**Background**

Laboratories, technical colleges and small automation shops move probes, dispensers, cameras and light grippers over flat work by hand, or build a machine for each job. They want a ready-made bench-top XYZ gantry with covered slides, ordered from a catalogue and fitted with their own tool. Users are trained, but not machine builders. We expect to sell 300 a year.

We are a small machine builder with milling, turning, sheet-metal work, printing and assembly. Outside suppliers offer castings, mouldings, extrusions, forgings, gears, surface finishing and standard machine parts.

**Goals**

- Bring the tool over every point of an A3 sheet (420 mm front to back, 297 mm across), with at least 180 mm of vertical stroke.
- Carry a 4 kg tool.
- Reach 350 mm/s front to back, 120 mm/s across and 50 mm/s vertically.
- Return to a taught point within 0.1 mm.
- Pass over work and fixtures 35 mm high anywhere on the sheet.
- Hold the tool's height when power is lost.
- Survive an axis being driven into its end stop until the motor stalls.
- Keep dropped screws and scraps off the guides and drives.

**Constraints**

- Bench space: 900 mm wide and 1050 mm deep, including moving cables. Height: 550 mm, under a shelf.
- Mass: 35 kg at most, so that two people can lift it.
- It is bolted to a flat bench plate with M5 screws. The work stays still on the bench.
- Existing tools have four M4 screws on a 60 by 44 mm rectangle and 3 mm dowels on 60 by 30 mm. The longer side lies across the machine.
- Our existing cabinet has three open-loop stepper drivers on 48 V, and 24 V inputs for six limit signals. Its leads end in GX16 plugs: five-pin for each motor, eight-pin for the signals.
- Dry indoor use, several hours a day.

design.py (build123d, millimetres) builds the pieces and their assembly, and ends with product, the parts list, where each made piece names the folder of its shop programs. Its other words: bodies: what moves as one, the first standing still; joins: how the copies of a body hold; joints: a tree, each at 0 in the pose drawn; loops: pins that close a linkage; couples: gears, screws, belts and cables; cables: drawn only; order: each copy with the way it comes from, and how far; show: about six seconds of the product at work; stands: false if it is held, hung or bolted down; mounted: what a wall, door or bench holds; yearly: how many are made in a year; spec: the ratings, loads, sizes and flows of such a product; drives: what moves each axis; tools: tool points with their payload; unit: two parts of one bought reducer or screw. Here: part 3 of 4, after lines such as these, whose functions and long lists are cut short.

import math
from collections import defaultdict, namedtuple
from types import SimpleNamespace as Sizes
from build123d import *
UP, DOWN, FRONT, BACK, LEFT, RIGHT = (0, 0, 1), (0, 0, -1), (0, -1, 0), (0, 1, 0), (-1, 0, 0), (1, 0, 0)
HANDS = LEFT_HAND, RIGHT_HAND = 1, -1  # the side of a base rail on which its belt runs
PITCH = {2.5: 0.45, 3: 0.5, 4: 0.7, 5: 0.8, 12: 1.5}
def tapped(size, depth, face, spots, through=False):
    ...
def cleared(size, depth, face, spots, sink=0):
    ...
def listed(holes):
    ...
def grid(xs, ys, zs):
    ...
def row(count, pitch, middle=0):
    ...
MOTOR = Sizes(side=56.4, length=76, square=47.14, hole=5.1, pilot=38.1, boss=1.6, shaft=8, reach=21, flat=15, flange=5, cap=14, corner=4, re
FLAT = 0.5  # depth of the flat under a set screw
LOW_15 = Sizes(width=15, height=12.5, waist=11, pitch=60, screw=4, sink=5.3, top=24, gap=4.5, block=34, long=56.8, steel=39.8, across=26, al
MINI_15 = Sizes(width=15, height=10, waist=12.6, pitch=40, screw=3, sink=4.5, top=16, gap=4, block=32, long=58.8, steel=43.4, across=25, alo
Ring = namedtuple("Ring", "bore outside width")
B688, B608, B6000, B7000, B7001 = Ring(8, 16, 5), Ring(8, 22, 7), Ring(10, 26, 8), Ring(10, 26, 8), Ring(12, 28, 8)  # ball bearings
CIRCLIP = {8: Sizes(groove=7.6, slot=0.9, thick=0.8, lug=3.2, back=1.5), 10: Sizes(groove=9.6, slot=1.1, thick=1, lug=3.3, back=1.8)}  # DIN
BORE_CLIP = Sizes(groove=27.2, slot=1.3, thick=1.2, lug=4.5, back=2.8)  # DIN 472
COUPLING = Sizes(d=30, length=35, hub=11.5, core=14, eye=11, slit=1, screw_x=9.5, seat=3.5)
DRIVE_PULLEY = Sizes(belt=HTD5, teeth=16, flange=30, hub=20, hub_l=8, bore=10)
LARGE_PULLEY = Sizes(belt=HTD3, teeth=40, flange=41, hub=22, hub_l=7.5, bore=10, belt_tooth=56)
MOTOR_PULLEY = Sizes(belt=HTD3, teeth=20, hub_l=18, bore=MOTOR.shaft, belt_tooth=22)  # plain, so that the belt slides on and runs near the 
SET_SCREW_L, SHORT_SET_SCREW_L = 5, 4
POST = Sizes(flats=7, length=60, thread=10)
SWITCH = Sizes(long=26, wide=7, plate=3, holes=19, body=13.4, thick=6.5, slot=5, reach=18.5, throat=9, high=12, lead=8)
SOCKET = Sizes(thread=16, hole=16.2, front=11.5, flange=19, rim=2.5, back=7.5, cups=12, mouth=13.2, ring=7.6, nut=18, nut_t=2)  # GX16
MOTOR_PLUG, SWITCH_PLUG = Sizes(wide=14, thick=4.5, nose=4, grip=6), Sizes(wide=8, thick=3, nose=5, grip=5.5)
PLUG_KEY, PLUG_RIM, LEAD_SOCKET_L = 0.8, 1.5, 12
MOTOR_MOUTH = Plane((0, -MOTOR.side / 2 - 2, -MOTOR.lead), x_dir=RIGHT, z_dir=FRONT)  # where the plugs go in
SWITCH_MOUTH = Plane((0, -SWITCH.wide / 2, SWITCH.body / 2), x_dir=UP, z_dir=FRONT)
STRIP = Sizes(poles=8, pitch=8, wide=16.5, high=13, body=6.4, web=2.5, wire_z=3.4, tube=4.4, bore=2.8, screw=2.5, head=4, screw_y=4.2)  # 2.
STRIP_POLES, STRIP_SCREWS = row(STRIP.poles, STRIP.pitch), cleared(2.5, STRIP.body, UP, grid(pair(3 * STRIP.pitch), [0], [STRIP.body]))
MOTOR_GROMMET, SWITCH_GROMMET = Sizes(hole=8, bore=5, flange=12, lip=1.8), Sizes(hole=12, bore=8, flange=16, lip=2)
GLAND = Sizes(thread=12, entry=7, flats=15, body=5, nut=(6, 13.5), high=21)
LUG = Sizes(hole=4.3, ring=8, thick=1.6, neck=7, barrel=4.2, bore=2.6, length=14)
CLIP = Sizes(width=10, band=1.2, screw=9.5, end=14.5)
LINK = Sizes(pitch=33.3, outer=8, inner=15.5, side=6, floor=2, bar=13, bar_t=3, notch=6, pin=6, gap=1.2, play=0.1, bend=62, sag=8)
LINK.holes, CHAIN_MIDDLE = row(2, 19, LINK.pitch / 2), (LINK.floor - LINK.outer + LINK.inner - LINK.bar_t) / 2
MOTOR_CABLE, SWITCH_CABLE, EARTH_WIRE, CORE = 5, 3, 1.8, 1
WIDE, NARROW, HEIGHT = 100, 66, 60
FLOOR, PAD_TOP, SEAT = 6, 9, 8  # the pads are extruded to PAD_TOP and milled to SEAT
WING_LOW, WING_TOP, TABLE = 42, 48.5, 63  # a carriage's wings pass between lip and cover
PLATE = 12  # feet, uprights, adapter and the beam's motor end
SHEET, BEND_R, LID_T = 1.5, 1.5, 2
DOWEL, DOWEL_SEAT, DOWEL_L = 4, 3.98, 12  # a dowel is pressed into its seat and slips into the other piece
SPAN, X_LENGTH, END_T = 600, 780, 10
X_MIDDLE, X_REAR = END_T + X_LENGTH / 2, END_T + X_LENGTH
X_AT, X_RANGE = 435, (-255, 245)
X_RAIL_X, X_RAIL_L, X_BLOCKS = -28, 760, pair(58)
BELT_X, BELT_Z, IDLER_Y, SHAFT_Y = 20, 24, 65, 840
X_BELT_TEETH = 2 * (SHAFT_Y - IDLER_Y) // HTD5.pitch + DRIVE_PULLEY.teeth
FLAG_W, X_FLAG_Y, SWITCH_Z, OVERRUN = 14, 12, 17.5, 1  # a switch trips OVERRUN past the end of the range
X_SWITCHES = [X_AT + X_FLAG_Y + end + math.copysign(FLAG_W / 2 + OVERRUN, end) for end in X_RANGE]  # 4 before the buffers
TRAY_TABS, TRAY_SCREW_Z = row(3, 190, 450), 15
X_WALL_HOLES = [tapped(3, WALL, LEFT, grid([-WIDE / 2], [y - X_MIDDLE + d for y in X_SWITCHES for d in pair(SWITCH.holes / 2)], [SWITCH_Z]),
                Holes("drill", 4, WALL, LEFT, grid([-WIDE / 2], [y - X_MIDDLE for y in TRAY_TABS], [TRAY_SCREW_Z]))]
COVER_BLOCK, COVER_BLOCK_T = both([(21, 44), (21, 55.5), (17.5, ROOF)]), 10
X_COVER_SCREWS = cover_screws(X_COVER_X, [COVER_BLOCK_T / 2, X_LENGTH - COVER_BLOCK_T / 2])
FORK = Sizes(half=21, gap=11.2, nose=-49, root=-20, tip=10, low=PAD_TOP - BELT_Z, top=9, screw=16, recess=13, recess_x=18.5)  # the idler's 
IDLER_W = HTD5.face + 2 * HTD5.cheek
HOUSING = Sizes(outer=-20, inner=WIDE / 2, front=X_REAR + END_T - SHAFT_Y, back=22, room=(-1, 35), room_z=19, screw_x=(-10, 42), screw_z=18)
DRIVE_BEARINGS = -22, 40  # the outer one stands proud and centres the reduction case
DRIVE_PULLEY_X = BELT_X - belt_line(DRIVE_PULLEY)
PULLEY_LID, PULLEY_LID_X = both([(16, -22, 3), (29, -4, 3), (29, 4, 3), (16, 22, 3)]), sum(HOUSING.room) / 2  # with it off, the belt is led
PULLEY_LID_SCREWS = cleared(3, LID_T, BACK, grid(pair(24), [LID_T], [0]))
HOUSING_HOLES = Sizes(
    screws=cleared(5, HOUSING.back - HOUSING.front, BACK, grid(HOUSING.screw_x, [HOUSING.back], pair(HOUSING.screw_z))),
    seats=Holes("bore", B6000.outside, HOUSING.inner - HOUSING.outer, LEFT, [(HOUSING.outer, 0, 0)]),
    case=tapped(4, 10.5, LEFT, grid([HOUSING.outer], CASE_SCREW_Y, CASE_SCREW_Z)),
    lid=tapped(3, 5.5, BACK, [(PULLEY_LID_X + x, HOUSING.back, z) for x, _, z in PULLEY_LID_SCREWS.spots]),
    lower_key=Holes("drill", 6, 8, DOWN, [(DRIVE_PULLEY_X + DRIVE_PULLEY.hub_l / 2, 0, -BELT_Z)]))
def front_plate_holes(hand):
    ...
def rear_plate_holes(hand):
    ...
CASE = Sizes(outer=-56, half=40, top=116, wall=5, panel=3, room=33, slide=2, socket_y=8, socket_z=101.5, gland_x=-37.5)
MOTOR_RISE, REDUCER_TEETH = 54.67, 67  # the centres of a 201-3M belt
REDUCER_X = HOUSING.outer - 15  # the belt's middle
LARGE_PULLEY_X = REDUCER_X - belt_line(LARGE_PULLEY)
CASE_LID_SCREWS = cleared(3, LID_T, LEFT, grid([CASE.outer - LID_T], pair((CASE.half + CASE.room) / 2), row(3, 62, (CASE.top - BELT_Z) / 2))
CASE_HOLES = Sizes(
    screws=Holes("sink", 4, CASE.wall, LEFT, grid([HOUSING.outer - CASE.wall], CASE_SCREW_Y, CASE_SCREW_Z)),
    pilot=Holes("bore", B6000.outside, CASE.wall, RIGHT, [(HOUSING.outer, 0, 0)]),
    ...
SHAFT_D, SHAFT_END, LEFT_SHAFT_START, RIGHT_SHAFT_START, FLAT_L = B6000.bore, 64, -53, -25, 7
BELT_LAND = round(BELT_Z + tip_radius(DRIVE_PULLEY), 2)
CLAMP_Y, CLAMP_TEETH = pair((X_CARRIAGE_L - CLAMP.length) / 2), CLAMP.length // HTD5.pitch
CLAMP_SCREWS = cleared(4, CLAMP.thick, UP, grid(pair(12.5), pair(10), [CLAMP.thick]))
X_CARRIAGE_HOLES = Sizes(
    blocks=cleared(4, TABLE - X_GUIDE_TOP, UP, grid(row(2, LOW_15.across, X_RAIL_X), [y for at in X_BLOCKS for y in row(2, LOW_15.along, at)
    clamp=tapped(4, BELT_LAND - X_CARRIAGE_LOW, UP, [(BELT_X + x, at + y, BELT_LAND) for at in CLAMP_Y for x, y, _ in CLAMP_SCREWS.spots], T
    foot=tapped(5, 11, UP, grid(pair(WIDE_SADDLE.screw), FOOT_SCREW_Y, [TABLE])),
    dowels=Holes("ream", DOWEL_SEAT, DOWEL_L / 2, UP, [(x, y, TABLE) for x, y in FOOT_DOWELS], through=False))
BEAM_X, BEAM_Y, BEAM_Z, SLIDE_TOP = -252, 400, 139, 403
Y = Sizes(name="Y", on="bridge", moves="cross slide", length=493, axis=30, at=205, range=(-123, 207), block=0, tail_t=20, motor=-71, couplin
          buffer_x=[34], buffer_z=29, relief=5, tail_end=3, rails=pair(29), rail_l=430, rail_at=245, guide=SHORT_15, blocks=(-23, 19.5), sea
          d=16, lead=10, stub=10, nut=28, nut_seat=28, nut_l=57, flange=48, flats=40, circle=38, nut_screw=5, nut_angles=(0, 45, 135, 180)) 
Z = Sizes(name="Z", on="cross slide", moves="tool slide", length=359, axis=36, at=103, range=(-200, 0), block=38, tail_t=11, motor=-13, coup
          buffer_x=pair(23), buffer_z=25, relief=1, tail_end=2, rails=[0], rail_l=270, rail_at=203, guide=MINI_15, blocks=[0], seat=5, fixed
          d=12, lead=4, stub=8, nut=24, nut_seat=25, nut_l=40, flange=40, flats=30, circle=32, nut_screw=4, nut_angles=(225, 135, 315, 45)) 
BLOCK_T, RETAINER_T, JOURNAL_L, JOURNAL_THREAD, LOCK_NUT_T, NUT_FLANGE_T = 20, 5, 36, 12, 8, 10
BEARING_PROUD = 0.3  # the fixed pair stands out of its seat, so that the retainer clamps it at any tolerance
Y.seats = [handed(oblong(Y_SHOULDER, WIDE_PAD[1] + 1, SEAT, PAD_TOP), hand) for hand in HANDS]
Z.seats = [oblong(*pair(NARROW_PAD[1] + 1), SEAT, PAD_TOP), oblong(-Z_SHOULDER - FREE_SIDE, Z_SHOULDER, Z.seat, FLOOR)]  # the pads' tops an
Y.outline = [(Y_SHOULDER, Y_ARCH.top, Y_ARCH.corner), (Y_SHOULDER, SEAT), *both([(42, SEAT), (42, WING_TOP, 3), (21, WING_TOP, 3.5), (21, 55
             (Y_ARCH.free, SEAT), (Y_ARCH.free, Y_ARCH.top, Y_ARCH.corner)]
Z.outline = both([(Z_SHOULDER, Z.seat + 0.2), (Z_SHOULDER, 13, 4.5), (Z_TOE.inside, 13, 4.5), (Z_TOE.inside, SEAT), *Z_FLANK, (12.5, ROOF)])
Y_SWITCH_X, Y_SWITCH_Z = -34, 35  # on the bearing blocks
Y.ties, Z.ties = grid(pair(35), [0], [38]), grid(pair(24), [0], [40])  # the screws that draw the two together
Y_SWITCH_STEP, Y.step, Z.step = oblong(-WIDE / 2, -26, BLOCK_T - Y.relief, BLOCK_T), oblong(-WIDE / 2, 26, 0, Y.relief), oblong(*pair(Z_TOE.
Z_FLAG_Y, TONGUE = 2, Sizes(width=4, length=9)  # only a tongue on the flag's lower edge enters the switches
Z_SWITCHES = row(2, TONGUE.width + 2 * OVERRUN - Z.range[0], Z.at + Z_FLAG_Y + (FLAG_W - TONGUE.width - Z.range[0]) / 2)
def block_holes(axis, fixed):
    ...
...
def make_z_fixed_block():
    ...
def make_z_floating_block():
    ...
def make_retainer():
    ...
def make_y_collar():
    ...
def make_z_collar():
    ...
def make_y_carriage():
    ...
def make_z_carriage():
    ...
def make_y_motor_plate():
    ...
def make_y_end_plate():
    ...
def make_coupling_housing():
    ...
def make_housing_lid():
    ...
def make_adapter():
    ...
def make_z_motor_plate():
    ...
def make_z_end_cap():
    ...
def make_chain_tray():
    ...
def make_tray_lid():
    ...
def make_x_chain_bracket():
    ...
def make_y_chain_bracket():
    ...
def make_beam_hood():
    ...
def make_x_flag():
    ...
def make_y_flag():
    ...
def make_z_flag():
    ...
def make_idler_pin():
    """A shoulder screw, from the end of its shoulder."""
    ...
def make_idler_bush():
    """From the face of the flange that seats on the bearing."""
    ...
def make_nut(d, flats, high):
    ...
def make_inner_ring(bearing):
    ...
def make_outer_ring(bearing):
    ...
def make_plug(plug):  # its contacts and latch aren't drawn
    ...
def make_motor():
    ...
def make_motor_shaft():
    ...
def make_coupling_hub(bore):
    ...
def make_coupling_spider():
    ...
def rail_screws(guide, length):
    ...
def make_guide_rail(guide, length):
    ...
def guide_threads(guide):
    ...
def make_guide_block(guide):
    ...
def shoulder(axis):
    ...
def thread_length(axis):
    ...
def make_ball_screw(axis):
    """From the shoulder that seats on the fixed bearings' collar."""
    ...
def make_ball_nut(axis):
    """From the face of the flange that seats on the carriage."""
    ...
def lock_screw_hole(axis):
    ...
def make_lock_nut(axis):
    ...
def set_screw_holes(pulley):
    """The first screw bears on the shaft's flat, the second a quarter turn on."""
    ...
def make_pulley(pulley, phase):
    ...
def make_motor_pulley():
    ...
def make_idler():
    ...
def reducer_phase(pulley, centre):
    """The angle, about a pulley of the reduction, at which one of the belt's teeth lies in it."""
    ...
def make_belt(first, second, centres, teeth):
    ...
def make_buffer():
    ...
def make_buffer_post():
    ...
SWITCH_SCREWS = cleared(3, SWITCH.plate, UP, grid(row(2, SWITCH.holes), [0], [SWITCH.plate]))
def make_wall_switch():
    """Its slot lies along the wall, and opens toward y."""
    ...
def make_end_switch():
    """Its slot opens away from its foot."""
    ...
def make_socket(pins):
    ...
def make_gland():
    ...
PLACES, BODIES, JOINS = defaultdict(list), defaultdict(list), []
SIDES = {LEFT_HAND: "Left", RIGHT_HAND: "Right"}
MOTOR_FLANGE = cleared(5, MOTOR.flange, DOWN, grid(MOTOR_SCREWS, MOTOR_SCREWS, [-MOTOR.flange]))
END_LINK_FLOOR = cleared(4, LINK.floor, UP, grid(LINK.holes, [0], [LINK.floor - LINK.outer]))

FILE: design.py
WASHER = Ring(5.3, 10, 1)  # ISO 7089


def facing(spot, face, x_dir=None):
    return Location(Plane(spot, x_dir=x_dir, z_dir=face))


WORLD, BEAM, SLIDE = Location(), facing((BEAM_X, BEAM_Y, BEAM_Z), FRONT, DOWN), facing((SLIDE_X, SLIDE_Y, SLIDE_TOP), FRONT, LEFT)
RAILS = {hand: Pos(-hand * SPAN / 2, 0, 0) for hand in HANDS}
HOUSINGS = {hand: RAILS[hand] * Pos(0, SHAFT_Y, BELT_Z) * Rot(0, 90 - 90 * hand, 0) for hand in HANDS}


def point(frame, spot=(0, 0, 0)):
    return [round(v, 3) for v in (frame * Pos(spot)).position]


def way(frame, direction):
    return [round(v, 5) for v in (frame * Pos(direction)).position - frame.position]


def far(holes):
    """The same holes, from their other end."""
    return holes._replace(face=tuple(-v for v in holes.face), spots=[tuple(Vector(spot) - Vector(holes.face) * holes.depth) for spot in holes.spots])


def last(name):
    return f"{name}-{len(PLACES[name])}"


def put(name, body, *places):
    for place in places:
        PLACES[name].append(place)
        BODIES[body].append(last(name))
    return BODIES[body][-len(places):]


def step(copies, frame, direction=UP, travel=40):
    return {"put": copies, "from": way(frame, direction), "travel": travel}


def fit(name, body, place, direction=UP, travel=40):
    return step(put(name, body, place), place, direction, travel)


def on_holes(name, body, frame, holes, lift=0, travel=20):
    return step(put(name, body, *[frame * facing(spot, holes.face) * Pos(0, 0, lift - holes.sink) for spot in holes.spots]), frame, holes.face, travel + holes.sink)


def screws(head, length, body, frame, holes, travel=10):
    return on_holes(f"{head} screw M{holes.size}x{length}", body, frame, holes, 0, length + travel)


def dowels(body, frame, holes, holder):
    pins = on_holes("Dowel", body, frame, holes, -DOWEL_L / 2)
    JOINS.extend([pin, holder, "press"] for pin in pins["put"])
    return pins


def pressed_in(name, body, frame, holes, holder):
    """Self-clinching studs go in from the side on which their heads end flush."""
    studs = put(name, body, *[frame * facing(spot, far(holes).face) for spot in holes.spots])
    JOINS.extend([stud, holder, "press"] for stud in studs)
    return step(studs, frame, holes.face, 20)


def group(name, steps, frame, direction, travel):
    return [{"group": name, "steps": list(steps)}, step(["@" + name], frame, direction, travel)]


def bearing(number, inner, outer, place, direction, travel=30):
    return step(put(f"Bearing {number} inner ring", inner, place) + put(f"Bearing {number} outer ring", outer, place), place, direction, travel)


def set_screws(body, pulley, place, length=SET_SCREW_L):
    for face, tip in ((BACK, pulley.bore / 2 - FLAT), (RIGHT, pulley.bore / 2)):
        yield fit(f"Set screw M4x{length}", body, place * facing((0, 0, pulley.hub_l / 2), face) * Pos(0, 0, tip + length), UP, 12)


def coupling(body, place, bores, direction):
    """Gives the step that slides a jaw coupling on, and the names and places of its two hubs."""
    hubs = [(put(f"Coupling hub {d}", body, at)[0], at) for d, at in zip(bores, (place, place * Pos(0, 0, COUPLING.length) * Rot(0, 180, 0)))]
    return step([name for name, _ in hubs] + put("Coupling spider", body, place), place, direction, 30), *hubs


def clamp(hub, body, shaft):
    JOINS.append([hub[0], shaft, "clamp"])
    return screws("Cap", 12, body, hub[1], cleared(4, 0, BACK, [(COUPLING.screw_x, COUPLING.seat, COUPLING.hub / 2)]), 30)


def motor(body, rotor, place, turn=0):
    return step(put("Stepper motor", body, place * Rot(0, 0, turn)) + put("Motor shaft", rotor, place), place, DOWN)


def motor_plug(body):
    return fit("Motor plug", body, PLACES["Stepper motor"][-1] * Location(MOTOR_MOUTH), UP, 8)


def switch(name, body, place):
    return [fit(name, body, place, UP, 20), screws("Button", 6, body, place, SWITCH_SCREWS)]


def wall_switch(body, place):
    return [*switch("Wall switch", body, place), fit("Switch plug", body, place * Location(SWITCH_MOUTH), UP, 8)]


def socket(name, place, panel):
    return [fit(name, "base", place, DOWN, 20), fit("Socket nut", "base", place * Pos(0, 0, panel), UP, 20)]


def guide(name, sizes, length, screw_l, rail, blocks, on, moves):
    yield fit(f"{name} guide rail", on, rail, UP, HEIGHT)
    yield screws("Cap", screw_l, on, rail, rail_screws(sizes, length), HEIGHT)
    yield step(put(f"{name} guide block", moves, *blocks), rail, FRONT, length)  # the blocks are bought on their rail

def idler_fork(hand):
    fork, wheel = RAILS[hand] * Pos(hand * BELT_X, IDLER_Y, BELT_Z), f"{SIDES[hand].lower()} idler"
    axle = fork * Rot(0, 90, 0)
    steps = [fit("Idler pulley", wheel, axle)]
    for k, end in enumerate((axle, axle * Rot(180, 0, 0)), 1):  # a flanged bush in each bearing is its captive spacer
        bushed = [bearing(688, "base", wheel, end * Pos(0, 0, IDLER_W / 2 - B688.width), UP), fit("Idler bush", "base", end * Pos(0, 0, IDLER_W / 2))]
        steps += group(f"{wheel} bearing {k}", bushed, end, UP, 30)
        JOINS.append([last("Idler bush"), last("Bearing 688 inner ring"), "press"])  # it is sold oversize, and drawn as it sits
        JOINS.append([last("Bearing 688 outer ring"), last("Idler pulley"), "press"])
    yield fit("Idler fork", "base", fork)
    yield from group(wheel, steps, fork, UP, 40)
    yield fit("Idler pin", "base", axle * Pos(0, 0, -FORK.gap), UP, 50)


def rail_front(hand):
    plate, holes = RAILS[hand], front_plate_holes(hand)
    yield fit(f"{SIDES[hand]} front plate", "base", plate)
    yield fit("Cover block", "base", plate * Pos(0, END_T, 0), BACK)
    yield screws("Cap", 16, "base", plate, holes.block)
    yield on_holes("Buffer post", "base", plate, far(holes.post)._replace(sink=0))
    yield on_holes("Post screw", "base", plate, holes.post)
    yield fit("Buffer", "base", PLACES["Buffer post"][-1] * Pos(0, 0, POST.length))
    yield screws("Cap", 25, "base", plate, holes.tension)  # they draw the fork up to 6 forward; the belt's pull seats them and thread locker holds them
    yield from group(f"{SIDES[hand]} fork", idler_fork(hand), plate, BACK, 100)


def rail_rear(hand, plate):
    holes = rear_plate_holes(hand)
    yield fit(f"{SIDES[hand]} rear plate", "base", plate)
    yield fit("Cover block", "base", plate * Pos(0, -COVER_BLOCK_T, 0), FRONT)
    yield screws("Cap", 16, "base", plate, holes.block)
    yield on_holes("Buffer", "base", plate, far(holes.buffer))


def base_rail(hand):
    rail, side = RAILS[hand], SIDES[hand]
    bed, carriage = (rail * Pos(0, y, 0) * Rot(0, 0, 90 - 90 * hand) for y in (X_MIDDLE, X_AT))
    rear = rail * Pos(0, X_REAR, 0)
    yield fit("X profile", "base", bed)
    if hand == LEFT_HAND:
        yield pressed_in("Stud M4x12", "base", bed, far(X_WALL_HOLES[-1]), last("X profile"))
    yield from guide("X", LOW_15, X_RAIL_L, 14, bed * Pos(X_RAIL_X, 0, SEAT), [carriage * Pos(X_RAIL_X, y, SEAT) for y in X_BLOCKS], "base", "bridge")
    yield fit("X carriage", "bridge", carriage, UP, HEIGHT)
    yield screws("Cap", 16, "bridge", carriage, X_CARRIAGE_HOLES.blocks)
    yield from group(f"{side} front end", rail_front(hand), rail, FRONT, 100)
    yield screws("Cap", 16, "base", rail, front_plate_holes(hand).profile)
    yield from group(f"{side} rear end", rail_rear(hand, rear), rail, BACK, 40)
    yield screws("Cap", 16, "base", rear, rear_plate_holes(hand).profile)


def bore_clips(axis, bearings, holder):
    for z, direction in ((bearings[0] + B6000.width, DOWN), (bearings[1] - BORE_CLIP.thick, UP)):
        yield fit("Bore circlip", "base", axis * Pos(0, 0, z), direction)
        JOINS.append([last("Bore circlip"), holder, "snap"])


def shaft_bearings(body, axis, bearings, shaft):
    for z, clip, direction in zip(bearings, (-CIRCLIP[SHAFT_D].thick, B6000.width), (DOWN, UP)):
        yield bearing(6000, body, "base", axis * Pos(0, 0, z), direction, 50)
        yield fit("Circlip 10", body, axis * Pos(0, 0, z + clip), direction)
        JOINS.append([last("Circlip 10"), shaft, "snap"])


def pulley_housing(hand):
    housing, shaft = HOUSINGS[hand], HOUSINGS[hand] * Rot(0, 90, 0)
    pulley = shaft * Pos(0, 0, DRIVE_PULLEY_X)
    yield fit("Pulley housing", "base", housing)
    yield from bore_clips(shaft, DRIVE_BEARINGS, last("Pulley housing"))
    yield fit("Drive pulley", "X shaft", pulley, FRONT, 70)
    yield fit(f"{SIDES[hand]} drive shaft", "X shaft", shaft, UP, 120)
    yield from shaft_bearings("X shaft", shaft, DRIVE_BEARINGS, f"{SIDES[hand]} drive shaft-1")
    yield from set_screws("X shaft", DRIVE_PULLEY, pulley)


def shaft_line():
    yield fit("Cross shaft", "X shaft", Pos(0, SHAFT_Y, BELT_Z) * Rot(0, 90, 0))
    for hand in HANDS:
        slid_on, outer, inner = coupling("X shaft", HOUSINGS[hand] * Pos(SHAFT_END - COUPLING.hub, 0, 0) * Rot(0, 90, 0), (SHAFT_D, SHAFT_D), DOWN)
        yield slid_on
        yield clamp(inner, "X shaft", "Cross shaft-1")
        yield from group(f"{SIDES[hand]} pulley housing", pulley_housing(hand), HOUSINGS[hand], LEFT, 30)
        yield clamp(outer, "X shaft", f"{SIDES[hand]} drive shaft-1")


def coupling_housing(body, bell):
    yield fit("Coupling housing", body, bell, FRONT)
    for screw, (x, _, _) in zip(screws("Cap", 16, body, bell, far(BELL_HOLES.foot))["put"], BELL_HOLES.foot.spots):  # each is laid into its relief from the side
        yield {"put": [screw], "path": [way(bell, (0, -18, 0)), way(bell, (x, 0, 0))]}


def pinion_drive(block):
    shaft, bell = block * facing((0, 0, 0), BACK, LEFT), block * Pos(0, -BELL.length, 0)
    face, pinion = shaft * Pos(0, 0, -BELL.length), shaft * Pos(0, 0, PINION.end - MOTOR_PULLEY.hub_l)
    yield fit("Pinion block", "base", block)
    yield from bore_clips(shaft, PINION_BEARINGS, "Pinion block-1")
    yield fit("Pinion shaft", "X rotor", shaft, UP, 80)
    yield from shaft_bearings("X rotor", shaft, PINION_BEARINGS, "Pinion shaft-1")
    yield fit("Motor pulley", "X rotor", pinion)
    yield from set_screws("X rotor", MOTOR_PULLEY, pinion, SHORT_SET_SCREW_L)
    yield from coupling_housing("base", bell)
    stepper = motor("base", "X rotor", face, 180)
    slid_on, motor_hub, pinion_hub = coupling("X rotor", face * Pos(0, 0, Y.coupling), (MOTOR.shaft, SHAFT_D), UP)
    yield from group("X motor", [stepper, slid_on, clamp(motor_hub, "X rotor", last("Motor shaft"))], block, FRONT, 60)
    yield screws("Cap", 12, "base", face, MOTOR_FLANGE, MOTOR.length)
    yield clamp(pinion_hub, "X rotor", "Pinion shaft-1")
    yield fit("Housing lid", "base", bell)
    yield screws("Button", 8, "base", bell, BELL_LID_SCREWS)


def x_belt(hand):
    """With cover and lid off, the open belt is led round both wheels and its ends are laid into the carriage's grooves."""
    lid = HOUSINGS[hand] * Pos(PULLEY_LID_X, HOUSING.back, 0)
    yield {"put": put("X belt", "base", RAILS[hand] * facing((hand * BELT_X, IDLER_Y, BELT_Z), RIGHT, BACK)), "in_place": "threaded"}
    for y in CLAMP_Y:
        plate = PLACES["X carriage"][HANDS.index(hand)] * Pos(BELT_X, y, BELT_LAND)
        yield fit("Belt clamp", "bridge", plate)
        yield screws("Cap", 14, "bridge", plate, CLAMP_SCREWS, 20)
    yield fit("Pulley lid", "base", lid, BACK)
    yield screws("Button", 6, "base", lid, PULLEY_LID_SCREWS)


def x_drive():
    yield from group("Shaft line", shaft_line(), WORLD, BACK, 40)
    for hand in HANDS:
        yield screws("Cap", 70, "base", HOUSINGS[hand], HOUSING_HOLES.screws)
        yield from x_belt(hand)
    case = HOUSINGS[LEFT_HAND]
    block, belt = case * facing((HOUSING.outer + PINION.block, 0, MOTOR_RISE), BACK, DOWN), case * facing((REDUCER_X, 0, 0), LEFT, UP)
    large = case * Rot(0, 90, 0) * Pos(0, 0, LARGE_PULLEY_X)
    yield fit("Reduction case", "base", case, LEFT, 50)
    yield screws("Sunk", 12, "base", case, CASE_HOLES.screws, 30)
    yield from group("Pinion drive", pinion_drive(block), case, RIGHT, 50)
    yield on_holes("Washer M5", "base", block, PINION_HOLES.case, CASE.wall, 40)
    yield on_holes("Cap screw M5x16", "base", block, PINION_HOLES.case, CASE.wall + WASHER.width, 50)
    on_flat, second = set_screws("X shaft", LARGE_PULLEY, large)  # the second, too, is tightened through the case's key hole, after a quarter turn of the shaft
    laid_on = {"put": put("Reduction belt", "base", belt), "in_place": "wound"}  # the endless belt is laid over the flange
    yield from group("Large pulley", [fit("Large pulley", "X shaft", large), second, laid_on], case, LEFT, 40)
    yield on_flat
    yield on_holes("Gland", "base", case, CASE_HOLES.gland)
    yield from socket("Motor socket", case * facing(far(CASE_HOLES.socket).spots[0], RIGHT, BACK), CASE.panel)
    yield fit("Case lid", "base", case, LEFT)
    yield screws("Button", 8, "base", case, CASE_LID_SCREWS)
    yield motor_plug("base")


def cable_clips(body, frame, holes):
    """Their loops hang below their holes."""
    return step(put("Cable clip", body, *[frame * facing(spot, holes.face, UP) * Pos(-CLIP.screw, 0, 0) for spot in holes.spots]), frame, holes.face)


def chain_tray():
    steps = [fit("Chain tray", "base", WORLD), pressed_in("Stud M4x8", "base", WORLD, TRAY_HOLES.studs, "Chain tray-1"), on_holes("Clinch nut", "base", WORLD, far(TRAY_HOLES.lid))]
    JOINS.extend([nut, "Chain tray-1", "press"] for nut in steps[-1]["put"])
    for name, spot in zip(("Motor socket", "Motor socket", "Switch socket"), far(TRAY_HOLES.sockets).spots):
        steps += socket(name, facing(spot, BACK, LEFT), SHEET)
    lug, strip = facing(EARTH_STUD, RIGHT, BACK) * Pos(0, 0, SHEET), Pos(STRIP_AT)
    steps += [pressed_in("Stud M4x8", "base", WORLD, TRAY_HOLES.earth, "Chain tray-1"), fit("Earth lug", "base", lug, UP, 12), fit("Nut M4", "base", lug * Pos(0, 0, LUG.thick), UP, 12),
              pressed_in("Standoff", "base", WORLD, TRAY_HOLES.strip, "Chain tray-1"),
              step(put("Terminal strip", "base", strip) + put("Terminal", "base", *[strip * Pos(x, 0, STRIP.wire_z) for x in STRIP_POLES]), WORLD, UP, HEIGHT),
              screws("Cap", 12, "base", strip, STRIP_SCREWS, HEIGHT)]
    for name, holes in (("Motor grommet", TRAY_HOLES.motors), ("Switch grommet", TRAY_HOLES.switches)):
        steps.append(on_holes(name, "base", WORLD, holes))
        JOINS.extend([grommet, "Chain tray-1", "snap"] for grommet in steps[-1]["put"])
    for y in X_SWITCHES:
        yield from wall_switch("base", facing((TRAY.rail, y, SWITCH_Z), LEFT, FRONT))
    yield from group("Tray", steps, WORLD, LEFT, 40)
    yield cable_clips("base", WORLD, TRAY_HOLES.rail)
    yield on_holes("Nut M4", "base", WORLD, TRAY_HOLES.rail, 2 * CLIP.band)


def beam_bracket(hand):
    rail, side, holes = RAILS[hand], SIDES[hand], upright_holes(hand)
    roof, foot_plate, upright = rail * Pos(0, END_T, 0), rail * Pos(0, X_AT, TABLE), rail * Pos(0, BEAM_Y, FOOT_TOP)
    yield fit("X cover", "base", roof)
    yield screws("Sunk", 8, "base", roof, X_COVER_SCREWS)
    yield dowels("bridge", rail * Pos(0, X_AT, 0), X_CARRIAGE_HOLES.dowels, f"X carriage-{HANDS.index(hand) + 1}")
    steps = [fit(f"{side} upright", "bridge", upright), step(put("Gusset", "bridge", *[upright * Pos(x, PLATE, 0) for x in GUSSET_X]), rail, BACK),
             screws("Cap", 16, "bridge", upright, holes.gussets), dowels("bridge", upright, holes.seats, f"{side} upright-1"),
             fit(f"{side} foot", "bridge", foot_plate, DOWN), screws("Cap", 16, "bridge", foot_plate, FOOT_HOLES.bracket)]
    yield from group(f"{side} bracket", steps, rail, UP, 40)
    yield screws("Cap", 16, "bridge", foot_plate, FOOT_HOLES.carriage)
    yield dowels("bridge", upright, holes.dowel, f"{side} upright-1")
    yield cable_clips("bridge", upright, far(holes.clip))
    yield on_holes("Button screw M4x8", "bridge", upright, far(holes.clip), 2 * CLIP.band)


def link_bodies(chain):
    """The body of each link, from the fixed end link to the moving one."""
    # The resting links are hinged like the others, but never lift, and are listed with what they lie on
    return [chain.on] * (chain.resting + 1) + [f"{chain.axis} chain link {k + 1}" for k in range(chain.resting, len(chain.headings))] + [chain.to]


def drag_chain(chain, links, holes):
    """The cheeks of each link are sprung over the pins of the last, and the moving end is bolted under its bracket."""
    names = [f"{chain.axis} chain {part}" for part in ["end"] + ["link"] * len(chain.headings) + ["end"]]
    yield from ({"put": put(name, body, place), "in_place": "opened"} for name, body, place in zip(names, link_bodies(chain), links))  # it is bought linked up
    yield on_holes("Nut M4", chain.on, links[0], END_LINK_FLOOR)
    yield fit(f"{chain.axis} chain bracket", chain.to, WORLD)
    yield from (screws("Button", 8, chain.to, WORLD, row_of_holes) for row_of_holes in listed(holes))
    yield on_holes("Nut M4", chain.to, links[-1], END_LINK_FLOOR)


def cable_ties(chain, links):
    """Once the cables are laid, they are tied down in both end links."""
    for k, (body, end) in enumerate(((chain.on, links[0]), (chain.to, links[-1])), 1):
        ties = [put(name, body, end * Pos(LINK.pitch / 2, y, 0))[0] for name, y, *_ in bundles(chain)]
        JOINS.extend([tie, f"{chain.axis} chain end-{k}", "tie"] for tie in ties)
        yield {"put": ties, "in_place": "tied"}


def along(axis, frame, y):
    return frame * facing((0, y, axis.axis), BACK, LEFT)


def bearing_block(axis, frame, fixed):
    block, holes, turning = frame * Pos(0, axis.block if fixed else axis.length - axis.tail_t, 0), block_holes(axis, fixed), f"{axis.name} screw"
    yield fit(f"{axis.name} {'fixed' if fixed else 'floating'} block", axis.on, block)
    if fixed:
        for k in (2, 1):
            yield bearing(7001 if axis is Y else 7000, turning, axis.on, along(axis, block, BLOCK_T + BEARING_PROUD - k * axis.fixed.width), UP)
        yield fit("Retainer", axis.on, along(axis, block, BLOCK_T + BEARING_PROUD))
        yield screws("Cap", 20, axis.on, block, holes.retainer)
    yield on_holes("Buffer", axis.on, block, holes.buffer)
    if axis is Y:
        yield from switch("End switch", axis.on, block * facing((Y_SWITCH_X, holes.switch.spots[0][1], Y_SWITCH_Z), holes.switch.face, UP))


def ball_screw_set(axis, frame):
    holes, nut_screw, block_screw_l = (Y_CARRIAGE_HOLES, "Cap screw M5x18", 25) if axis is Y else (Z_CARRIAGE_HOLES, "Button screw M4x16", 6)
    name, turning, carriage, tail = axis.name, f"{axis.name} screw", frame * Pos(0, axis.at, 0), shoulder(axis) + thread_length(axis)
    outer_collar = shoulder(axis) - 2 * (axis.fixed.width + RETAINER_T)
    lock_nut = along(axis, frame, outer_collar - LOCK_NUT_T)
    yield fit(f"{name} carriage", axis.moves, carriage, UP, HEIGHT)
    yield screws("Cap", block_screw_l, axis.moves, carriage, holes.blocks)
    unit = put(f"{name} ball screw", turning, along(axis, frame, shoulder(axis))) + put(f"{name} ball nut", axis.moves, along(axis, carriage, axis.carriage / 2))
    yield step(unit, frame, BACK, axis.length + 50)
    for face in (FRONT, BACK) if axis is Y else ():
        blade = carriage * facing((Y_SWITCH_X, face[1] * Y.carriage / 2, Y_SWITCH_Z - SHEET / 2), face, UP)
        yield fit("Y flag", axis.moves, blade)
        yield screws("Button", 6, axis.moves, blade, far(flag_screws(Y_FLAG)))
    yield fit(f"{name} collar", turning, along(axis, frame, shoulder(axis) - RETAINER_T), DOWN, 80)
    yield from group(f"{name} fixed end", bearing_block(axis, frame, True), frame, FRONT, 90)
    yield fit(f"{name} collar", turning, along(axis, frame, outer_collar), DOWN, 60)
    yield fit(f"{name} lock nut", turning, lock_nut, DOWN, 60)
    yield fit("Lock screw", turning, lock_nut * facing((0, axis.fixed.bore / 2 + SHORT_SET_SCREW_L, LOCK_NUT_T / 2), BACK), UP, 12)
    yield from group(f"{name} floating end", bearing_block(axis, frame, False), frame, BACK, 40)
    number, clip = 6000 if axis is Y else 608, f"Circlip {axis.floating.bore}"
    yield bearing(number, turning, axis.on, along(axis, frame, tail), UP)
    yield fit(clip, turning, along(axis, frame, tail + axis.floating.width))
    JOINS.append([last(clip), f"{name} ball screw-1", "snap"])
    yield from (screws("Sunk", 16, axis.on, frame, block_screws(axis, fixed)) for fixed in (True, False))
    # With the nut run up to the fixed block, the screw aligns it: Z's nut floats in its seat until now, and Y's carriage can be eased on its guide blocks from above
    yield on_holes(nut_screw, axis.moves, carriage, holes.nut, NUT_FLANGE_T, 30)


def screw_module(axis, frame):
    name, on, turning, face = axis.name, axis.on, f"{axis.name} screw", along(axis, frame, axis.motor)
    plate_holes, plate_y, rail_screw_l, motor_screw_l, tie_l = (Y_MOTOR_PLATE_HOLES, -PLATE, 12, 12, 12) if axis is Y else (Z_MOTOR_PLATE_HOLES, Z.motor, 10, 16, 50)
    plate, bell, tail = frame * Pos(0, plate_y, 0), frame * Pos(0, axis.motor, axis.axis), frame * Pos(0, axis.length, 0)
    yield fit(f"{name} profile", on, frame)
    if axis is Y:
        yield pressed_in("Stud M4x10", on, frame, far(Y_JIG_HOLES[-1]), last("Y profile"))
    else:
        yield dowels(on, frame * Pos(0, 0, -SEAT), Z_DOWEL_SEATS, last("Z profile"))  # pressed through from inside, until half of each stands out
    for x in axis.rails:
        yield from guide(name, axis.guide, axis.rail_l, rail_screw_l, frame * Pos(x, axis.rail_at, axis.seat), [frame * Pos(x, axis.at + y, axis.seat) for y in axis.blocks], on, axis.moves)
    yield from ball_screw_set(axis, frame)
    if axis is Y:  # once the switches' leads are through the floor
        sleeves = on_holes("Lead sleeve", on, frame, far(Y_LEAD_HOLES), -SEAT)
        JOINS.extend([sleeve, last("Y profile"), "press"] for sleeve in sleeves["put"])
        yield sleeves
    yield fit(f"{name} motor plate", on, plate, FRONT, 60)
    yield screws("Cap", tie_l, on, plate, plate_holes.block)
    yield screws("Cap", 16, on, plate, plate_holes.profile)
    if axis is Y:
        yield from coupling_housing(on, bell)
    stepper = motor(on, turning, face)
    slid_on, motor_hub, screw_hub = coupling(turning, face * Pos(0, 0, axis.coupling), (MOTOR.shaft, axis.stub), UP)
    yield from group(f"{name} motor", [stepper, slid_on, clamp(motor_hub, turning, last("Motor shaft"))], frame, FRONT, 60)
    yield screws("Cap", motor_screw_l, on, face, MOTOR_FLANGE, MOTOR.length)
    yield clamp(screw_hub, turning, f"{name} ball screw-1")
    yield motor_plug(on)
    if axis is Y:
        yield fit("Housing lid", on, bell)
        yield screws("Button", 8, on, bell, BELL_LID_SCREWS)
        yield fit("Y end plate", on, tail, BACK)
        yield screws("Cap", 14, on, tail, Y_CAP_SCREWS)
    else:
        yield fit("Z end cap", on, tail, BACK)
        yield screws("Button", 8, on, tail, Z_CAP_SCREWS)
        for y in Z_SWITCHES:
            yield from wall_switch(on, frame * facing((NARROW / 2, y, SWITCH_Z), RIGHT, BACK))


def gantry():
    for hand in HANDS:
        yield from base_rail(hand)
    yield from x_drive()
    yield from chain_tray()
    for hand in HANDS:
        yield from beam_bracket(hand)
    x_flag = facing((TRAY.rail - BLADE, X_AT + X_FLAG_Y, FOOT_TOP + SHEET), DOWN, RIGHT)
    yield fit("X flag", "bridge", x_flag, DOWN, 60)
    yield screws("Button", 6, "bridge", x_flag, flag_screws(X_FLAG))
    yield from drag_chain(X_CHAIN, X_LINKS, X_BRACKET_HOLES)
    yield {"group": "Beam", "steps": list(screw_module(Y, BEAM))}
    yield {"put": ["@Beam"], "path": [[0, -20, 0], [0, 0, 200]]}
    for hand in HANDS:  # the right end is tightened once the bridge has been run from end to end
        yield screws("Cap", 12, "bridge", BEAM, BEAM_SCREWS[hand], HEIGHT)
    for spot in LEAD_SOCKETS:
        yield fit("Lead socket", "bridge", facing(spot, LEFT, UP), RIGHT, 80)
        yield fit("Lead plug", "bridge", PLACES["Lead socket"][-1], UP, 8)
    yield fit("Y cover", "bridge", BEAM)
    yield screws("Sunk", 8, "bridge", BEAM, Y_COVER_SCREWS)
    yield fit("Beam hood", "bridge", WORLD)
    yield from (screws("Button", 6, "bridge", WORLD, holes) for holes in HOOD_SCREWS)
    adapter = BEAM * Pos(0, Y.at, TABLE)
    yield dowels("cross slide", BEAM * Pos(0, Y.at, 0), Y_CARRIAGE_HOLES.dowels, "Y carriage-1")
    yield fit("Adapter", "cross slide", adapter)
    yield screws("Cap", 16, "cross slide", adapter, ADAPTER_HOLES.screws)
    yield from group("Slide", screw_module(Z, SLIDE), SLIDE, UP, 40)
    yield screws("Cap", 16, "cross slide", SLIDE, SLIDE_SCREWS, HEIGHT)
    z_flag = SLIDE * facing((NARROW / 2 + BLADE, Z.at + Z_FLAG_Y, Z_FLAG_SEAT + SHEET), DOWN, LEFT)
    yield fit("Z flag", "tool slide", z_flag, DOWN)
    yield screws("Button", 6, "tool slide", z_flag, flag_screws(Z_FLAG))
    yield fit("Z cover", "cross slide", SLIDE)
    yield screws("Sunk", 8, "cross slide", SLIDE, Z_COVER_SCREWS)
    yield from drag_chain(Y_CHAIN, Y_LINKS, Y_BRACKET_HOLES)
    yield from cable_ties(X_CHAIN, X_LINKS)
    yield from cable_ties(Y_CHAIN, Y_LINKS)
    yield fit("Tray lid", "base", WORLD, LEFT, 80)
    yield screws("Button", 6, "base", WORLD, TRAY_LID_SCREWS)


ORDER = list(gantry())


# ---------------------------------------------------------------- motion
def bends(headings):
    return [b - a for a, b in zip([0] + headings, headings + [180])]


def chain_joints(chain, links):
    """The links before the closing pin hang on the fixed end, those after it on the moving end."""
    bodies, drawn = link_bodies(chain), bends(chain.headings)
    for k in [*range(chain.resting, chain.closes), *range(len(chain.headings), chain.closes, -1)]:
        on, moves, axis = (bodies[k], bodies[k + 1], FRONT) if k < chain.closes else (bodies[k + 1], bodies[k], BACK)
        yield {"name": f"{chain.axis} chain pin {k + 1}", "type": "hinge", "on": on, "moves": moves, "at": point(links[k + 1]), "axis": way(links[0], axis),
               "range": [-LINK.sag * (k > chain.resting) - drawn[k], LINK.bend - drawn[k]], "limp": True}  # what the chain lies on keeps its first link from sagging


def chain_pose(chain, travel):
    """The angles of the pins when the carriage has gone so far: the bend rolls along at half its speed."""
    drawn, shift = chain.headings, chain.sense * travel / (2 * LINK.pitch)
    padded, (goal_x, goal_z) = [0] * len(drawn) + drawn + [180] * len(drawn), chain_run(drawn)[-1]
    first, part = divmod(len(drawn) - shift, 1)
    headings = [padded[int(first) + k] * (1 - part) + padded[int(first) + k + 1] * part for k in range(len(drawn))]
    headings = [min(h, 180 + (LINK.sag - 1) * (len(drawn) - k)) for k, h in enumerate(headings)]
    for _ in range(8):  # the links in the bend give until the last pin meets the bracket
        x, z = chain_run(headings)[-1]
        dx, dz = (goal_x + chain.sense * travel - x) / LINK.pitch, (goal_z - z) / LINK.pitch
        slopes = [(-math.sin(math.radians(h)), math.cos(math.radians(h))) for h in headings]
        xx, xz, zz = (sum(s[0] ** 2 * s[i] * s[j] for s in slopes) for i, j in ((0, 0), (0, 1), (1, 1)))
        a, b = (zz * dx - xz * dz) / (xx * zz - xz ** 2), (xx * dz - xz * dx) / (xx * zz - xz ** 2)
        headings = [h + math.degrees(sx ** 2 * (a * sx + b * sz)) for h, (sx, sz) in zip(headings, slopes)]
    return {f"{chain.axis} chain pin {k + 1}": round(now - was, 3) for k, (now, was) in enumerate(zip(bends(headings), bends(drawn))) if chain.resting <= k != chain.closes}


def pick_and_place(stations, stroke=Z.range[0], seconds=1.4):
    """Goes to each station and dips the tool there, then comes home."""
    at = (0, 0)
    for station in stations + [(0, 0)]:
        count = math.ceil(max(abs(b - a) for a, b in zip(at, station)) / (LINK.pitch / 4))
        for k in range(1, count + 1):
            x, y = (round(a + (b - a) * k / count, 2) for a, b in zip(at, station))
            yield {"move": {"X": x, "Y": y, **chain_pose(X_CHAIN, x), **chain_pose(Y_CHAIN, y)}, "seconds": round(seconds / count, 3), "steady": True}
        at = station
        if station in stations:
            yield from ({"move": {"Z": z}, "seconds": seconds / 2} for z in (stroke, 0))

def hinge(name, on, place, direction=UP):
    return {"name": name, "type": "hinge", "on": on, "moves": name, "at": point(place), "axis": way(place, direction)}


# ---------------------------------------------------------------- the harness
MOTOR_BEND, SWITCH_BEND, EARTH_BEND, CORE_BEND = 19, 11.5, 7, 3.6
ARC_Z = Y_CHAIN.under_end[2] + LINK.outer + CHAIN_MIDDLE  # where the cables leave the beam's chain


def route(body, radius, *corners):
    """Points and directions along straight runs, with a bend at each corner. A corner is (x, y, z) or (x, y, z, its own radius)."""
    spots = [Vector(*corner[:3]) for corner in corners]
    runs = [(b - a).normalized() for a, b in zip(spots, spots[1:])]
    points = [(spots[0], runs[0])]
    for corner, spot, before, after in zip(corners[1:], spots[1:], runs, runs[1:]):
        reach = [*corner, radius][3] * math.tan(math.radians(before.get_angle(after)) / 2)
        points += [(spot - before * reach, before), (spot + after * reach, after)]
    return [[body, point(WORLD, spot), way(WORLD, run)] for spot, run in points + [(spots[-1], runs[-1])]]


def lane(chain, links, y):
    """Through every link, from the moving end to the fixed one."""
    return [[body, point(link, (LINK.pitch / 2, y, CHAIN_MIDDLE)), way(link, LEFT)] for body, link in zip(link_bodies(chain), links)][::-1]


def motor_lead(k):
    return point(PLACES["Motor plug"][k], (0, 0, MOTOR_PLUG.grip))


def switch_lead(k, sideways=True):
    """A cable leaves its plug sideways where the bench or the adapter is near."""
    return point(PLACES["Switch plug"][k], (0, SWITCH_PLUG.thick / 2 + PLUG_RIM, SWITCH_PLUG.grip / 2) if sideways else (0, 0, SWITCH_PLUG.grip))


def sheath_ends():
    """Just inside their grommets the switch cables part into cores: the chain's four, then the base's two."""
    (chain, _, z), (rail, _, _) = TRAY_HOLES.switches.spots
    y, apart = TRAY.box + SHEET + SWITCH_GROMMET.lip + 1, SWITCH_CABLE + 0.1
    return grid(row(2, apart, chain), [y], row(2, apart, z)) + grid(row(2, apart, rail), [y], [z])


def cup(place, turn, radius=SOCKET.ring / 2, behind=0):
    return point(place * Rot(0, 0, 360 * turn), (radius, 0, -SOCKET.cups - behind))


def by_x_chain(y, bend, corners, behind, end):
    """Over the bridge to a corner behind the chain's mouth, through the chain, and along the tray into the box."""
    x, mouth, top = point(X_LINKS[-1], (LINK.pitch, y, CHAIN_MIDDLE))
    _, tail, low = point(X_LINKS[0], (0, y, CHAIN_MIDDLE))
    return (route("bridge", bend, *corners, (x, behind, top), (x, mouth, top)) + lane(X_CHAIN, X_LINKS, y)
            + route("base", 30, (x, tail, low), (x, TRAY.box - 85, low), (end[0], TRAY.box - 15, end[2]), end))


def by_both_chains(name, bend, on_slide, on_beam, end):
    y, x = getattr(Y_CHAIN.lanes, name), getattr(X_CHAIN.lanes, name)
    drop = (X_CHAIN.under_end[0] + x, 432, 162)
    return (route("cross slide", bend, *on_slide, point(Y_LINKS[-1], (64, y, CHAIN_MIDDLE)), point(Y_LINKS[-1], (LINK.pitch, y, CHAIN_MIDDLE))) + lane(Y_CHAIN, Y_LINKS, y)
            + by_x_chain(x, bend, [point(Y_LINKS[0], (0, y, CHAIN_MIDDLE)), *on_beam, drop], drop[1], end))


def motor_cables():
    (case, y_socket, z_socket), (x_lead, y_lead, z_lead) = PLACES["Motor socket"], map(motor_lead, range(3))
    behind_gland = point(PLACES["Gland"][0], (0, 0, GLAND.high + MOTOR_BEND + 2))
    yield route("base", MOTOR_BEND, x_lead, *grid((x_lead[0], -SPAN / 2), [behind_gland[1]], [x_lead[2]]), behind_gland, cup(case, 0, behind=MOTOR_CABLE / 2))
    yield by_x_chain(X_CHAIN.lanes.y_motor, MOTOR_BEND, [y_lead, (y_lead[0], 426, y_lead[2])], 426, cup(y_socket, 0, 0))
    yield by_both_chains("z_motor", MOTOR_BEND, [z_lead, (SLIDE_X, 345, z_lead[2]), (SLIDE_X, 345, 410, 50), (-88, 387, 325, 40)],
                         [(-228, 387, ARC_Z, 60), (-272, 387, 209, 100), (-358, 393, 174)], cup(z_socket, 0, 0))


def switch_cables():
    ends, (x_front, x_rear, z_low), z_top = sheath_ends(), map(switch_lead, (0, 1, 3)), switch_lead(2, sideways=False)
    near, far_end = (point(place, (-SWITCH.body / 2, 0, SWITCH.lead)) for place in PLACES["End switch"])
    (near_socket, near_plug), (far_socket, far_plug) = ([point(place, (0, 0, z)) for z in (-LEAD_SOCKET_L, SWITCH_PLUG.grip)] for place in PLACES["Lead socket"])
    clip_x, _, clip_z = point(PLACES["Cable clip"][0], (0, 0, SWITCH_CABLE / 2 + CLIP.band))
    clipped = [x_front, (x_front[0], x_front[1] + 10, x_front[2]), (clip_x, TRAY_TABS[0] - 20, clip_z), (clip_x, TRAY_TABS[-1] + 20, clip_z)]
    for run, lined_up, end in ((clipped, TRAY.box - 45, ends[4]), ([x_rear, (x_rear[0], x_rear[1] + 5, x_rear[2])], TRAY.box - 8, ends[5])):
        yield route("base", SWITCH_BEND, *run, (end[0], lined_up, end[2]), end)
    yield route("bridge", 20, near, (near[0], near_socket[1], Y_LEAD_Z), (near[0], *near_socket[1:]), near_socket)
    yield route("bridge", SWITCH_BEND, far_end, (far_end[0], 434, Y_LEAD_Z), (CLIP_X + 11, CLIP_Y, Y_LEAD_Z, 20), (CLIP_X - 7, CLIP_Y, Y_LEAD_Z), far_socket)
    yield by_x_chain(X_CHAIN.lanes.y_near, SWITCH_BEND, [near_plug, (-365, *near_plug[1:], 30)], near_plug[1], ends[0])
    yield by_x_chain(X_CHAIN.lanes.y_far, SWITCH_BEND, [far_plug, (20 - CLIP_X, CLIP_Y, Y_LEAD_Z, 500), (-CLIP_X - 20, CLIP_Y, Y_LEAD_Z, 20),
                                                 (-215, EYE_Y - 3, EYE_Z - 4, 20), (-365, EYE_Y - 3, EYE_Z - 4, 30)], EYE_Y - 3, ends[1])
    yield by_both_chains("z_top", SWITCH_BEND, [z_top, (z_top[0], 335, z_top[2], 40)], [(-255, 372, ARC_Z, 200), (-366, 384, 173, 25)], ends[3])
    yield by_both_chains("z_low", SWITCH_BEND, [z_low, (*z_low[:2], z_low[2] + 3), (-102, 323, 172, 220), (-88, 323, 235, 20), (-88, 377, 258)],
                         [(-228, 377, ARC_Z, 200), (-270, 377, 204, 120), (-363, 388, 173, 22)], ends[2])


def switch_cores():
    """Each switch's output has a pole of its own, and the two outer poles share out +24 V and 0 V. One wire goes from each pole to its cup."""
    poles, socket_at = PLACES["Terminal"], PLACES["Switch socket"][0]
    for (x, y, z), own in zip(sheath_ends(), poles[1:-1]):
        for beside, pole in zip(row(3, CORE, x), (poles[0], own, poles[-1])):
            yield route("base", CORE_BEND, (beside, y, z), (beside, y + 4, z), point(pole, (0, -STRIP.wide / 2 - 3.5, 0)), point(pole, (0, -STRIP.screw_y, 0)))
    cups = sorted([cup(socket_at, k / 7) for k in range(7)] + [cup(socket_at, 0, 0)])
    for pole, (x, y, z) in zip(poles, cups):
        yield route("base", CORE_BEND, point(pole, (0, STRIP.screw_y, 0)), point(pole, (0, STRIP.wide / 2 + 4, 0)), (x, y - 4, z), (x, y, z))


def earth_wires():
    lug = PLACES["Earth lug"][0] * Pos(0, LUG.length, LUG.barrel / 2 + 0.1)
    for place in PLACES["Motor socket"][1:]:
        yield route("base", EARTH_BEND, point(lug), point(lug, (0, 7.5, 0)), cup(place, 0.2, behind=7), cup(place, 0.2))


CABLES = ([{"d": MOTOR_CABLE, "finish": "black rubber", "through": through} for through in motor_cables()]
          + [{"d": SWITCH_CABLE, "finish": finish, "through": through} for through, finish in zip(switch_cables(), ["black rubber"] * 7 + ["#8d9094 plastic"])]
          + [{"d": CORE, "finish": "blue plastic", "through": through} for through in switch_cores()]
          + [{"d": EARTH_WIRE, "finish": "green plastic", "through": through} for through in earth_wires()])


# ---------------------------------------------------------------- the parts list
def made(material, finish, *names):
    return {name: {"folder": name.lower().replace(" ", "_"), "material": material, "finish": finish} for name in names}


def bought(name, material, finish, grams, threads=(), **more):
    return {"bought": name, "material": material, "finish": finish, "grams": grams, **({"threads": list(threads)} if threads else {}), **more}


def thread(male, d, pitch, low, high):
    return {"male": male, "d": d, "pitch": pitch, "from": [0, 0, low], "to": [0, 0, high]}


def threads_of(holes):
    return [{"male": False, "d": h.size, "pitch": PITCH[h.size], "from": list(a), "to": list(b)} for h in listed(holes) for a, b in zip(h.spots, far(h).spots)]


def hard_clinch(size):
    """What is clinched into the tray is of the hardened kind that is sold for stainless sheet."""
    return {"bought": size, "material": "hardened stainless steel", "finish": "stainless steel"}


def guide_pieces(name, kind, sizes, length, grams_a_mm, block_grams):
    unit = f"{kind} profile rail guide 15 x {length}"
    return {f"{name} guide rail": bought(unit, "bearing steel 100Cr6", "steel", round(grams_a_mm * length)),
            f"{name} guide block": bought(unit, "bearing steel 100Cr6", "steel", block_grams, threads_of(guide_threads(sizes)))}


def ball_screw_pieces(axis, screw_grams, nut_grams):
    unit, bore = f"ball screw {axis.d} x {axis.lead} C7 with flange nut and machined ends", axis.fixed.bore
    return {f"{axis.name} ball screw": bought(unit, "hardened shaft steel", "steel", screw_grams, [thread(True, bore, 1, -JOURNAL_L, JOURNAL_THREAD - JOURNAL_L)]),
            f"{axis.name} ball nut": bought(unit, "alloy steel 42CrMo4", "steel", nut_grams),
            f"{axis.name} lock nut": bought(f"square bearing lock nut M{bore}x1", "steel C45", "blackened steel", 14, [thread(False, bore, 1, 0, LOCK_NUT_T), *threads_of(lock_screw_hole(axis))])}


def angular_bearing_pieces(number, *ring_grams):
    return {f"Bearing {number} {ring} ring": bought(f"angular contact ball bearing {number}", "bearing steel 100Cr6", "steel", grams) for ring, grams in zip(("inner", "outer"), ring_grams)}


def pulley_piece(pulley, grams):
    name = f"timing pulley HTD {pulley.belt.pitch}M, {pulley.teeth} teeth, 15 wide, bore {pulley.bore}"
    return bought(name, "aluminium 6061-T6", "aluminium", grams, threads_of(set_screw_holes(pulley)))


def copies(name, piece):
    return [place * piece for place in PLACES[name]]


SILVER, BLACK = "#e2e3e5 anodised aluminium", "#2b2d33 anodised aluminium"
STEPPER, JAW_COUPLING = "NEMA stepper motor 23, 56 x 76, D shaft 8, 1.9 N m, 2.8 A", "clamping jaw coupling 30 x 35"
WALL_SWITCH = "photoelectric slot sensor 24 V NPN, side mounted, with keyed 3-pole plug"
END_SWITCH = "photoelectric slot sensor 24 V NPN, end mounted, with short lead and keyed 3-pole connector"
TERMINAL_STRIP = "screw terminal strip 8 x 2.5 mm2, 24 A"
HUB_THREAD = threads_of(tapped(4, 10, BACK, [(COUPLING.screw_x, -COUPLING.slit / 2, COUPLING.hub / 2)]))
TOOL_POINT, PAYLOAD_KG = point(SLIDE, (0, Z.at, TABLE)), 4
SOCKET_THREAD = [thread(True, SOCKET.thread, 1, 0, SOCKET.front)]

if __name__ == "__main__":
    assembly = Compound(children=[
        *copies("X profile", make_x_profile()),  # X profile
        *copies("Y profile", make_y_profile()),  # Y profile
        *copies("Z profile", make_z_profile()),  # Z profile
        *copies("X cover", make_x_cover()),  # X cover
        *copies("Y cover", make_y_cover()),  # Y cover
        *copies("Z cover", make_z_cover()),  # Z cover
        *copies("Left front plate", make_left_front_plate()),  # Left front plate
        *copies("Right front plate", make_right_front_plate()),  # Right front plate
        *copies("Left rear plate", make_left_rear_plate()),  # Left rear plate
        *copies("Right rear plate", make_right_rear_plate()),  # Right rear plate
        *copies("Cover block", make_cover_block()),  # Cover block
        *copies("Idler fork", make_idler_fork()),  # Idler fork
        *copies("Pulley housing", make_pulley_housing()),  # Pulley housing
        *copies("Pulley lid", make_pulley_lid()),  # Pulley lid
        *copies("Pinion block", make_pinion_block()),  # Pinion block
        *copies("Pinion shaft", make_pinion_shaft()),  # Pinion shaft
        *copies("Reduction case", make_reduction_case()),  # Reduction case
        *copies("X carriage", make_x_carriage()),  # X carriage
        *copies("Belt clamp", make_belt_clamp()),  # Belt clamp
        *copies("Left foot", make_left_foot()),  # Left foot
        *copies("Right foot", make_right_foot()),  # Right foot
        *copies("Left upright", make_left_upright()),  # Left upright
        *copies("Right upright", make_right_upright()),  # Right upright
        *copies("Gusset", make_gusset()),  # Gusset
        *copies("Y fixed block", make_y_fixed_block()),  # Y fixed block
        *copies("Y floating block", make_y_floating_block()),  # Y floating block
        *copies("Z fixed block", make_z_fixed_block()),  # Z fixed block
        *copies("Z floating block", make_z_floating_block()),  # Z floating block
        *copies("Retainer", make_retainer()),  # Retainer
        *copies("Y carriage", make_y_carriage()),  # Y carriage
        *copies("Z carriage", make_z_carriage()),  # Z carriage
        *copies("Y motor plate", make_y_motor_plate()),  # Y motor plate
        *copies("Y end plate", make_y_end_plate()),  # Y end plate
        *copies("Coupling housing", make_coupling_housing()),  # Coupling housing
        *copies("Adapter", make_adapter()),  # Adapter
        *copies("Z motor plate", make_z_motor_plate()),  # Z motor plate
        *copies("Case lid", make_case_lid()),  # Case lid
        *copies("Housing lid", make_housing_lid()),  # Housing lid
        *copies("Z end cap", make_z_end_cap()),  # Z end cap
        *copies("Chain tray", make_chain_tray()),  # Chain tray
        *copies("Tray lid", make_tray_lid()),  # Tray lid
        *copies("X chain bracket", make_x_chain_bracket()),  # X chain bracket
        *copies("Y chain bracket", make_y_chain_bracket()),  # Y chain bracket
        *copies("X flag", make_x_flag()),  # X flag
        *copies("Y flag", make_y_flag()),  # Y flag
        *copies("Z flag", make_z_flag()),  # Z flag
        *copies("Beam hood", make_beam_hood()),  # Beam hood
        *copies("Left drive shaft", make_left_drive_shaft()),  # Left drive shaft
        *copies("Right drive shaft", make_right_drive_shaft()),  # Right drive shaft
        *copies("Cross shaft", make_cross_shaft()),  # Cross shaft
        *copies("Y collar", make_y_collar()),  # Y collar
        *copies("Z collar", make_z_collar()),  # Z collar
        *copies("Stepper motor", make_motor()),  # Stepper motor
        *copies("Motor shaft", make_motor_shaft()),  # Motor shaft
        *copies("X guide rail", make_guide_rail(LOW_15, X_RAIL_L)),  # X guide rail
        *copies("X guide block", make_guide_block(LOW_15)),  # X guide block
        *copies("Y guide rail", make_guide_rail(Y.guide, Y.rail_l)),  # Y guide rail
        *copies("Y guide block", make_guide_block(Y.guide)),  # Y guide block
        *copies("Z guide rail", make_guide_rail(MINI_15, Z.rail_l)),  # Z guide rail
        *copies("Z guide block", make_guide_block(MINI_15)),  # Z guide block
        *copies("Y ball screw", make_ball_screw(Y)),  # Y ball screw
        *copies("Y ball nut", make_ball_nut(Y)),  # Y ball nut
        *copies("Y lock nut", make_lock_nut(Y)),  # Y lock nut
        *copies("Z ball screw", make_ball_screw(Z)),  # Z ball screw
        *copies("Z ball nut", make_ball_nut(Z)),  # Z ball nut
        *copies("Z lock nut", make_lock_nut(Z)),  # Z lock nut
        *copies("Bearing 688 inner ring", make_inner_ring(B688)),  # Bearing 688 inner ring
        *copies("Bearing 688 outer ring", make_outer_ring(B688)),  # Bearing 688 outer ring
        *copies("Bearing 608 inner ring", make_inner_ring(B608)),  # Bearing 608 inner ring
        *copies("Bearing 608 outer ring", make_outer_ring(B608)),  # Bearing 608 outer ring
        *copies("Bearing 6000 inner ring", make_inner_ring(B6000)),  # Bearing 6000 inner ring
        *copies("Bearing 6000 outer ring", make_outer_ring(B6000)),  # Bearing 6000 outer ring
        *copies("Bearing 7000 inner ring", make_inner_ring(B7000)),  # Bearing 7000 inner ring
        *copies("Bearing 7000 outer ring", make_outer_ring(B7000)),  # Bearing 7000 outer ring
        *copies("Bearing 7001 inner ring", make_inner_ring(B7001)),  # Bearing 7001 inner ring
        *copies("Bearing 7001 outer ring", make_outer_ring(B7001)),  # Bearing 7001 outer ring
        *copies("Coupling hub 8", make_coupling_hub(MOTOR.shaft)),  # Coupling hub 8
        *copies("Coupling hub 10", make_coupling_hub(SHAFT_D)),  # Coupling hub 10
        *copies("Coupling spider", make_coupling_spider()),  # Coupling spider
        *copies("Drive pulley", make_pulley(DRIVE_PULLEY, 180 / DRIVE_PULLEY.teeth)),  # Drive pulley
        *copies("Large pulley", make_pulley(LARGE_PULLEY, 180 - reducer_phase(LARGE_PULLEY, 0))),  # Large pulley
        *copies("Motor pulley", make_motor_pulley()),  # Motor pulley
        *copies("Idler pulley", make_idler()),  # Idler pulley
        *copies("X belt", make_belt(DRIVE_PULLEY, DRIVE_PULLEY, SHAFT_Y - IDLER_Y, X_BELT_TEETH)),  # X belt
        *copies("Reduction belt", make_belt(LARGE_PULLEY, MOTOR_PULLEY, MOTOR_RISE, REDUCER_TEETH)),  # Reduction belt
        *copies("Idler pin", make_idler_pin()),  # Idler pin
        *copies("Idler bush", make_idler_bush()),  # Idler bush
        *copies("Buffer", make_buffer()),  # Buffer
        *copies("Buffer post", make_buffer_post()),  # Buffer post
        *copies("Wall switch", make_wall_switch()),  # Wall switch
        *copies("End switch", make_end_switch()),  # End switch
        *copies("Motor socket", make_socket(5)),  # Motor socket
        *copies("Switch socket", make_socket(8)),  # Switch socket
        *copies("Socket nut", make_nut(SOCKET.thread, SOCKET.nut, SOCKET.nut_t)),  # Socket nut
        *copies("Gland", make_gland()),  # Gland
        *copies("Motor plug", make_plug(MOTOR_PLUG)),  # Motor plug
        *copies("Switch plug", make_plug(SWITCH_PLUG)),  # Switch plug
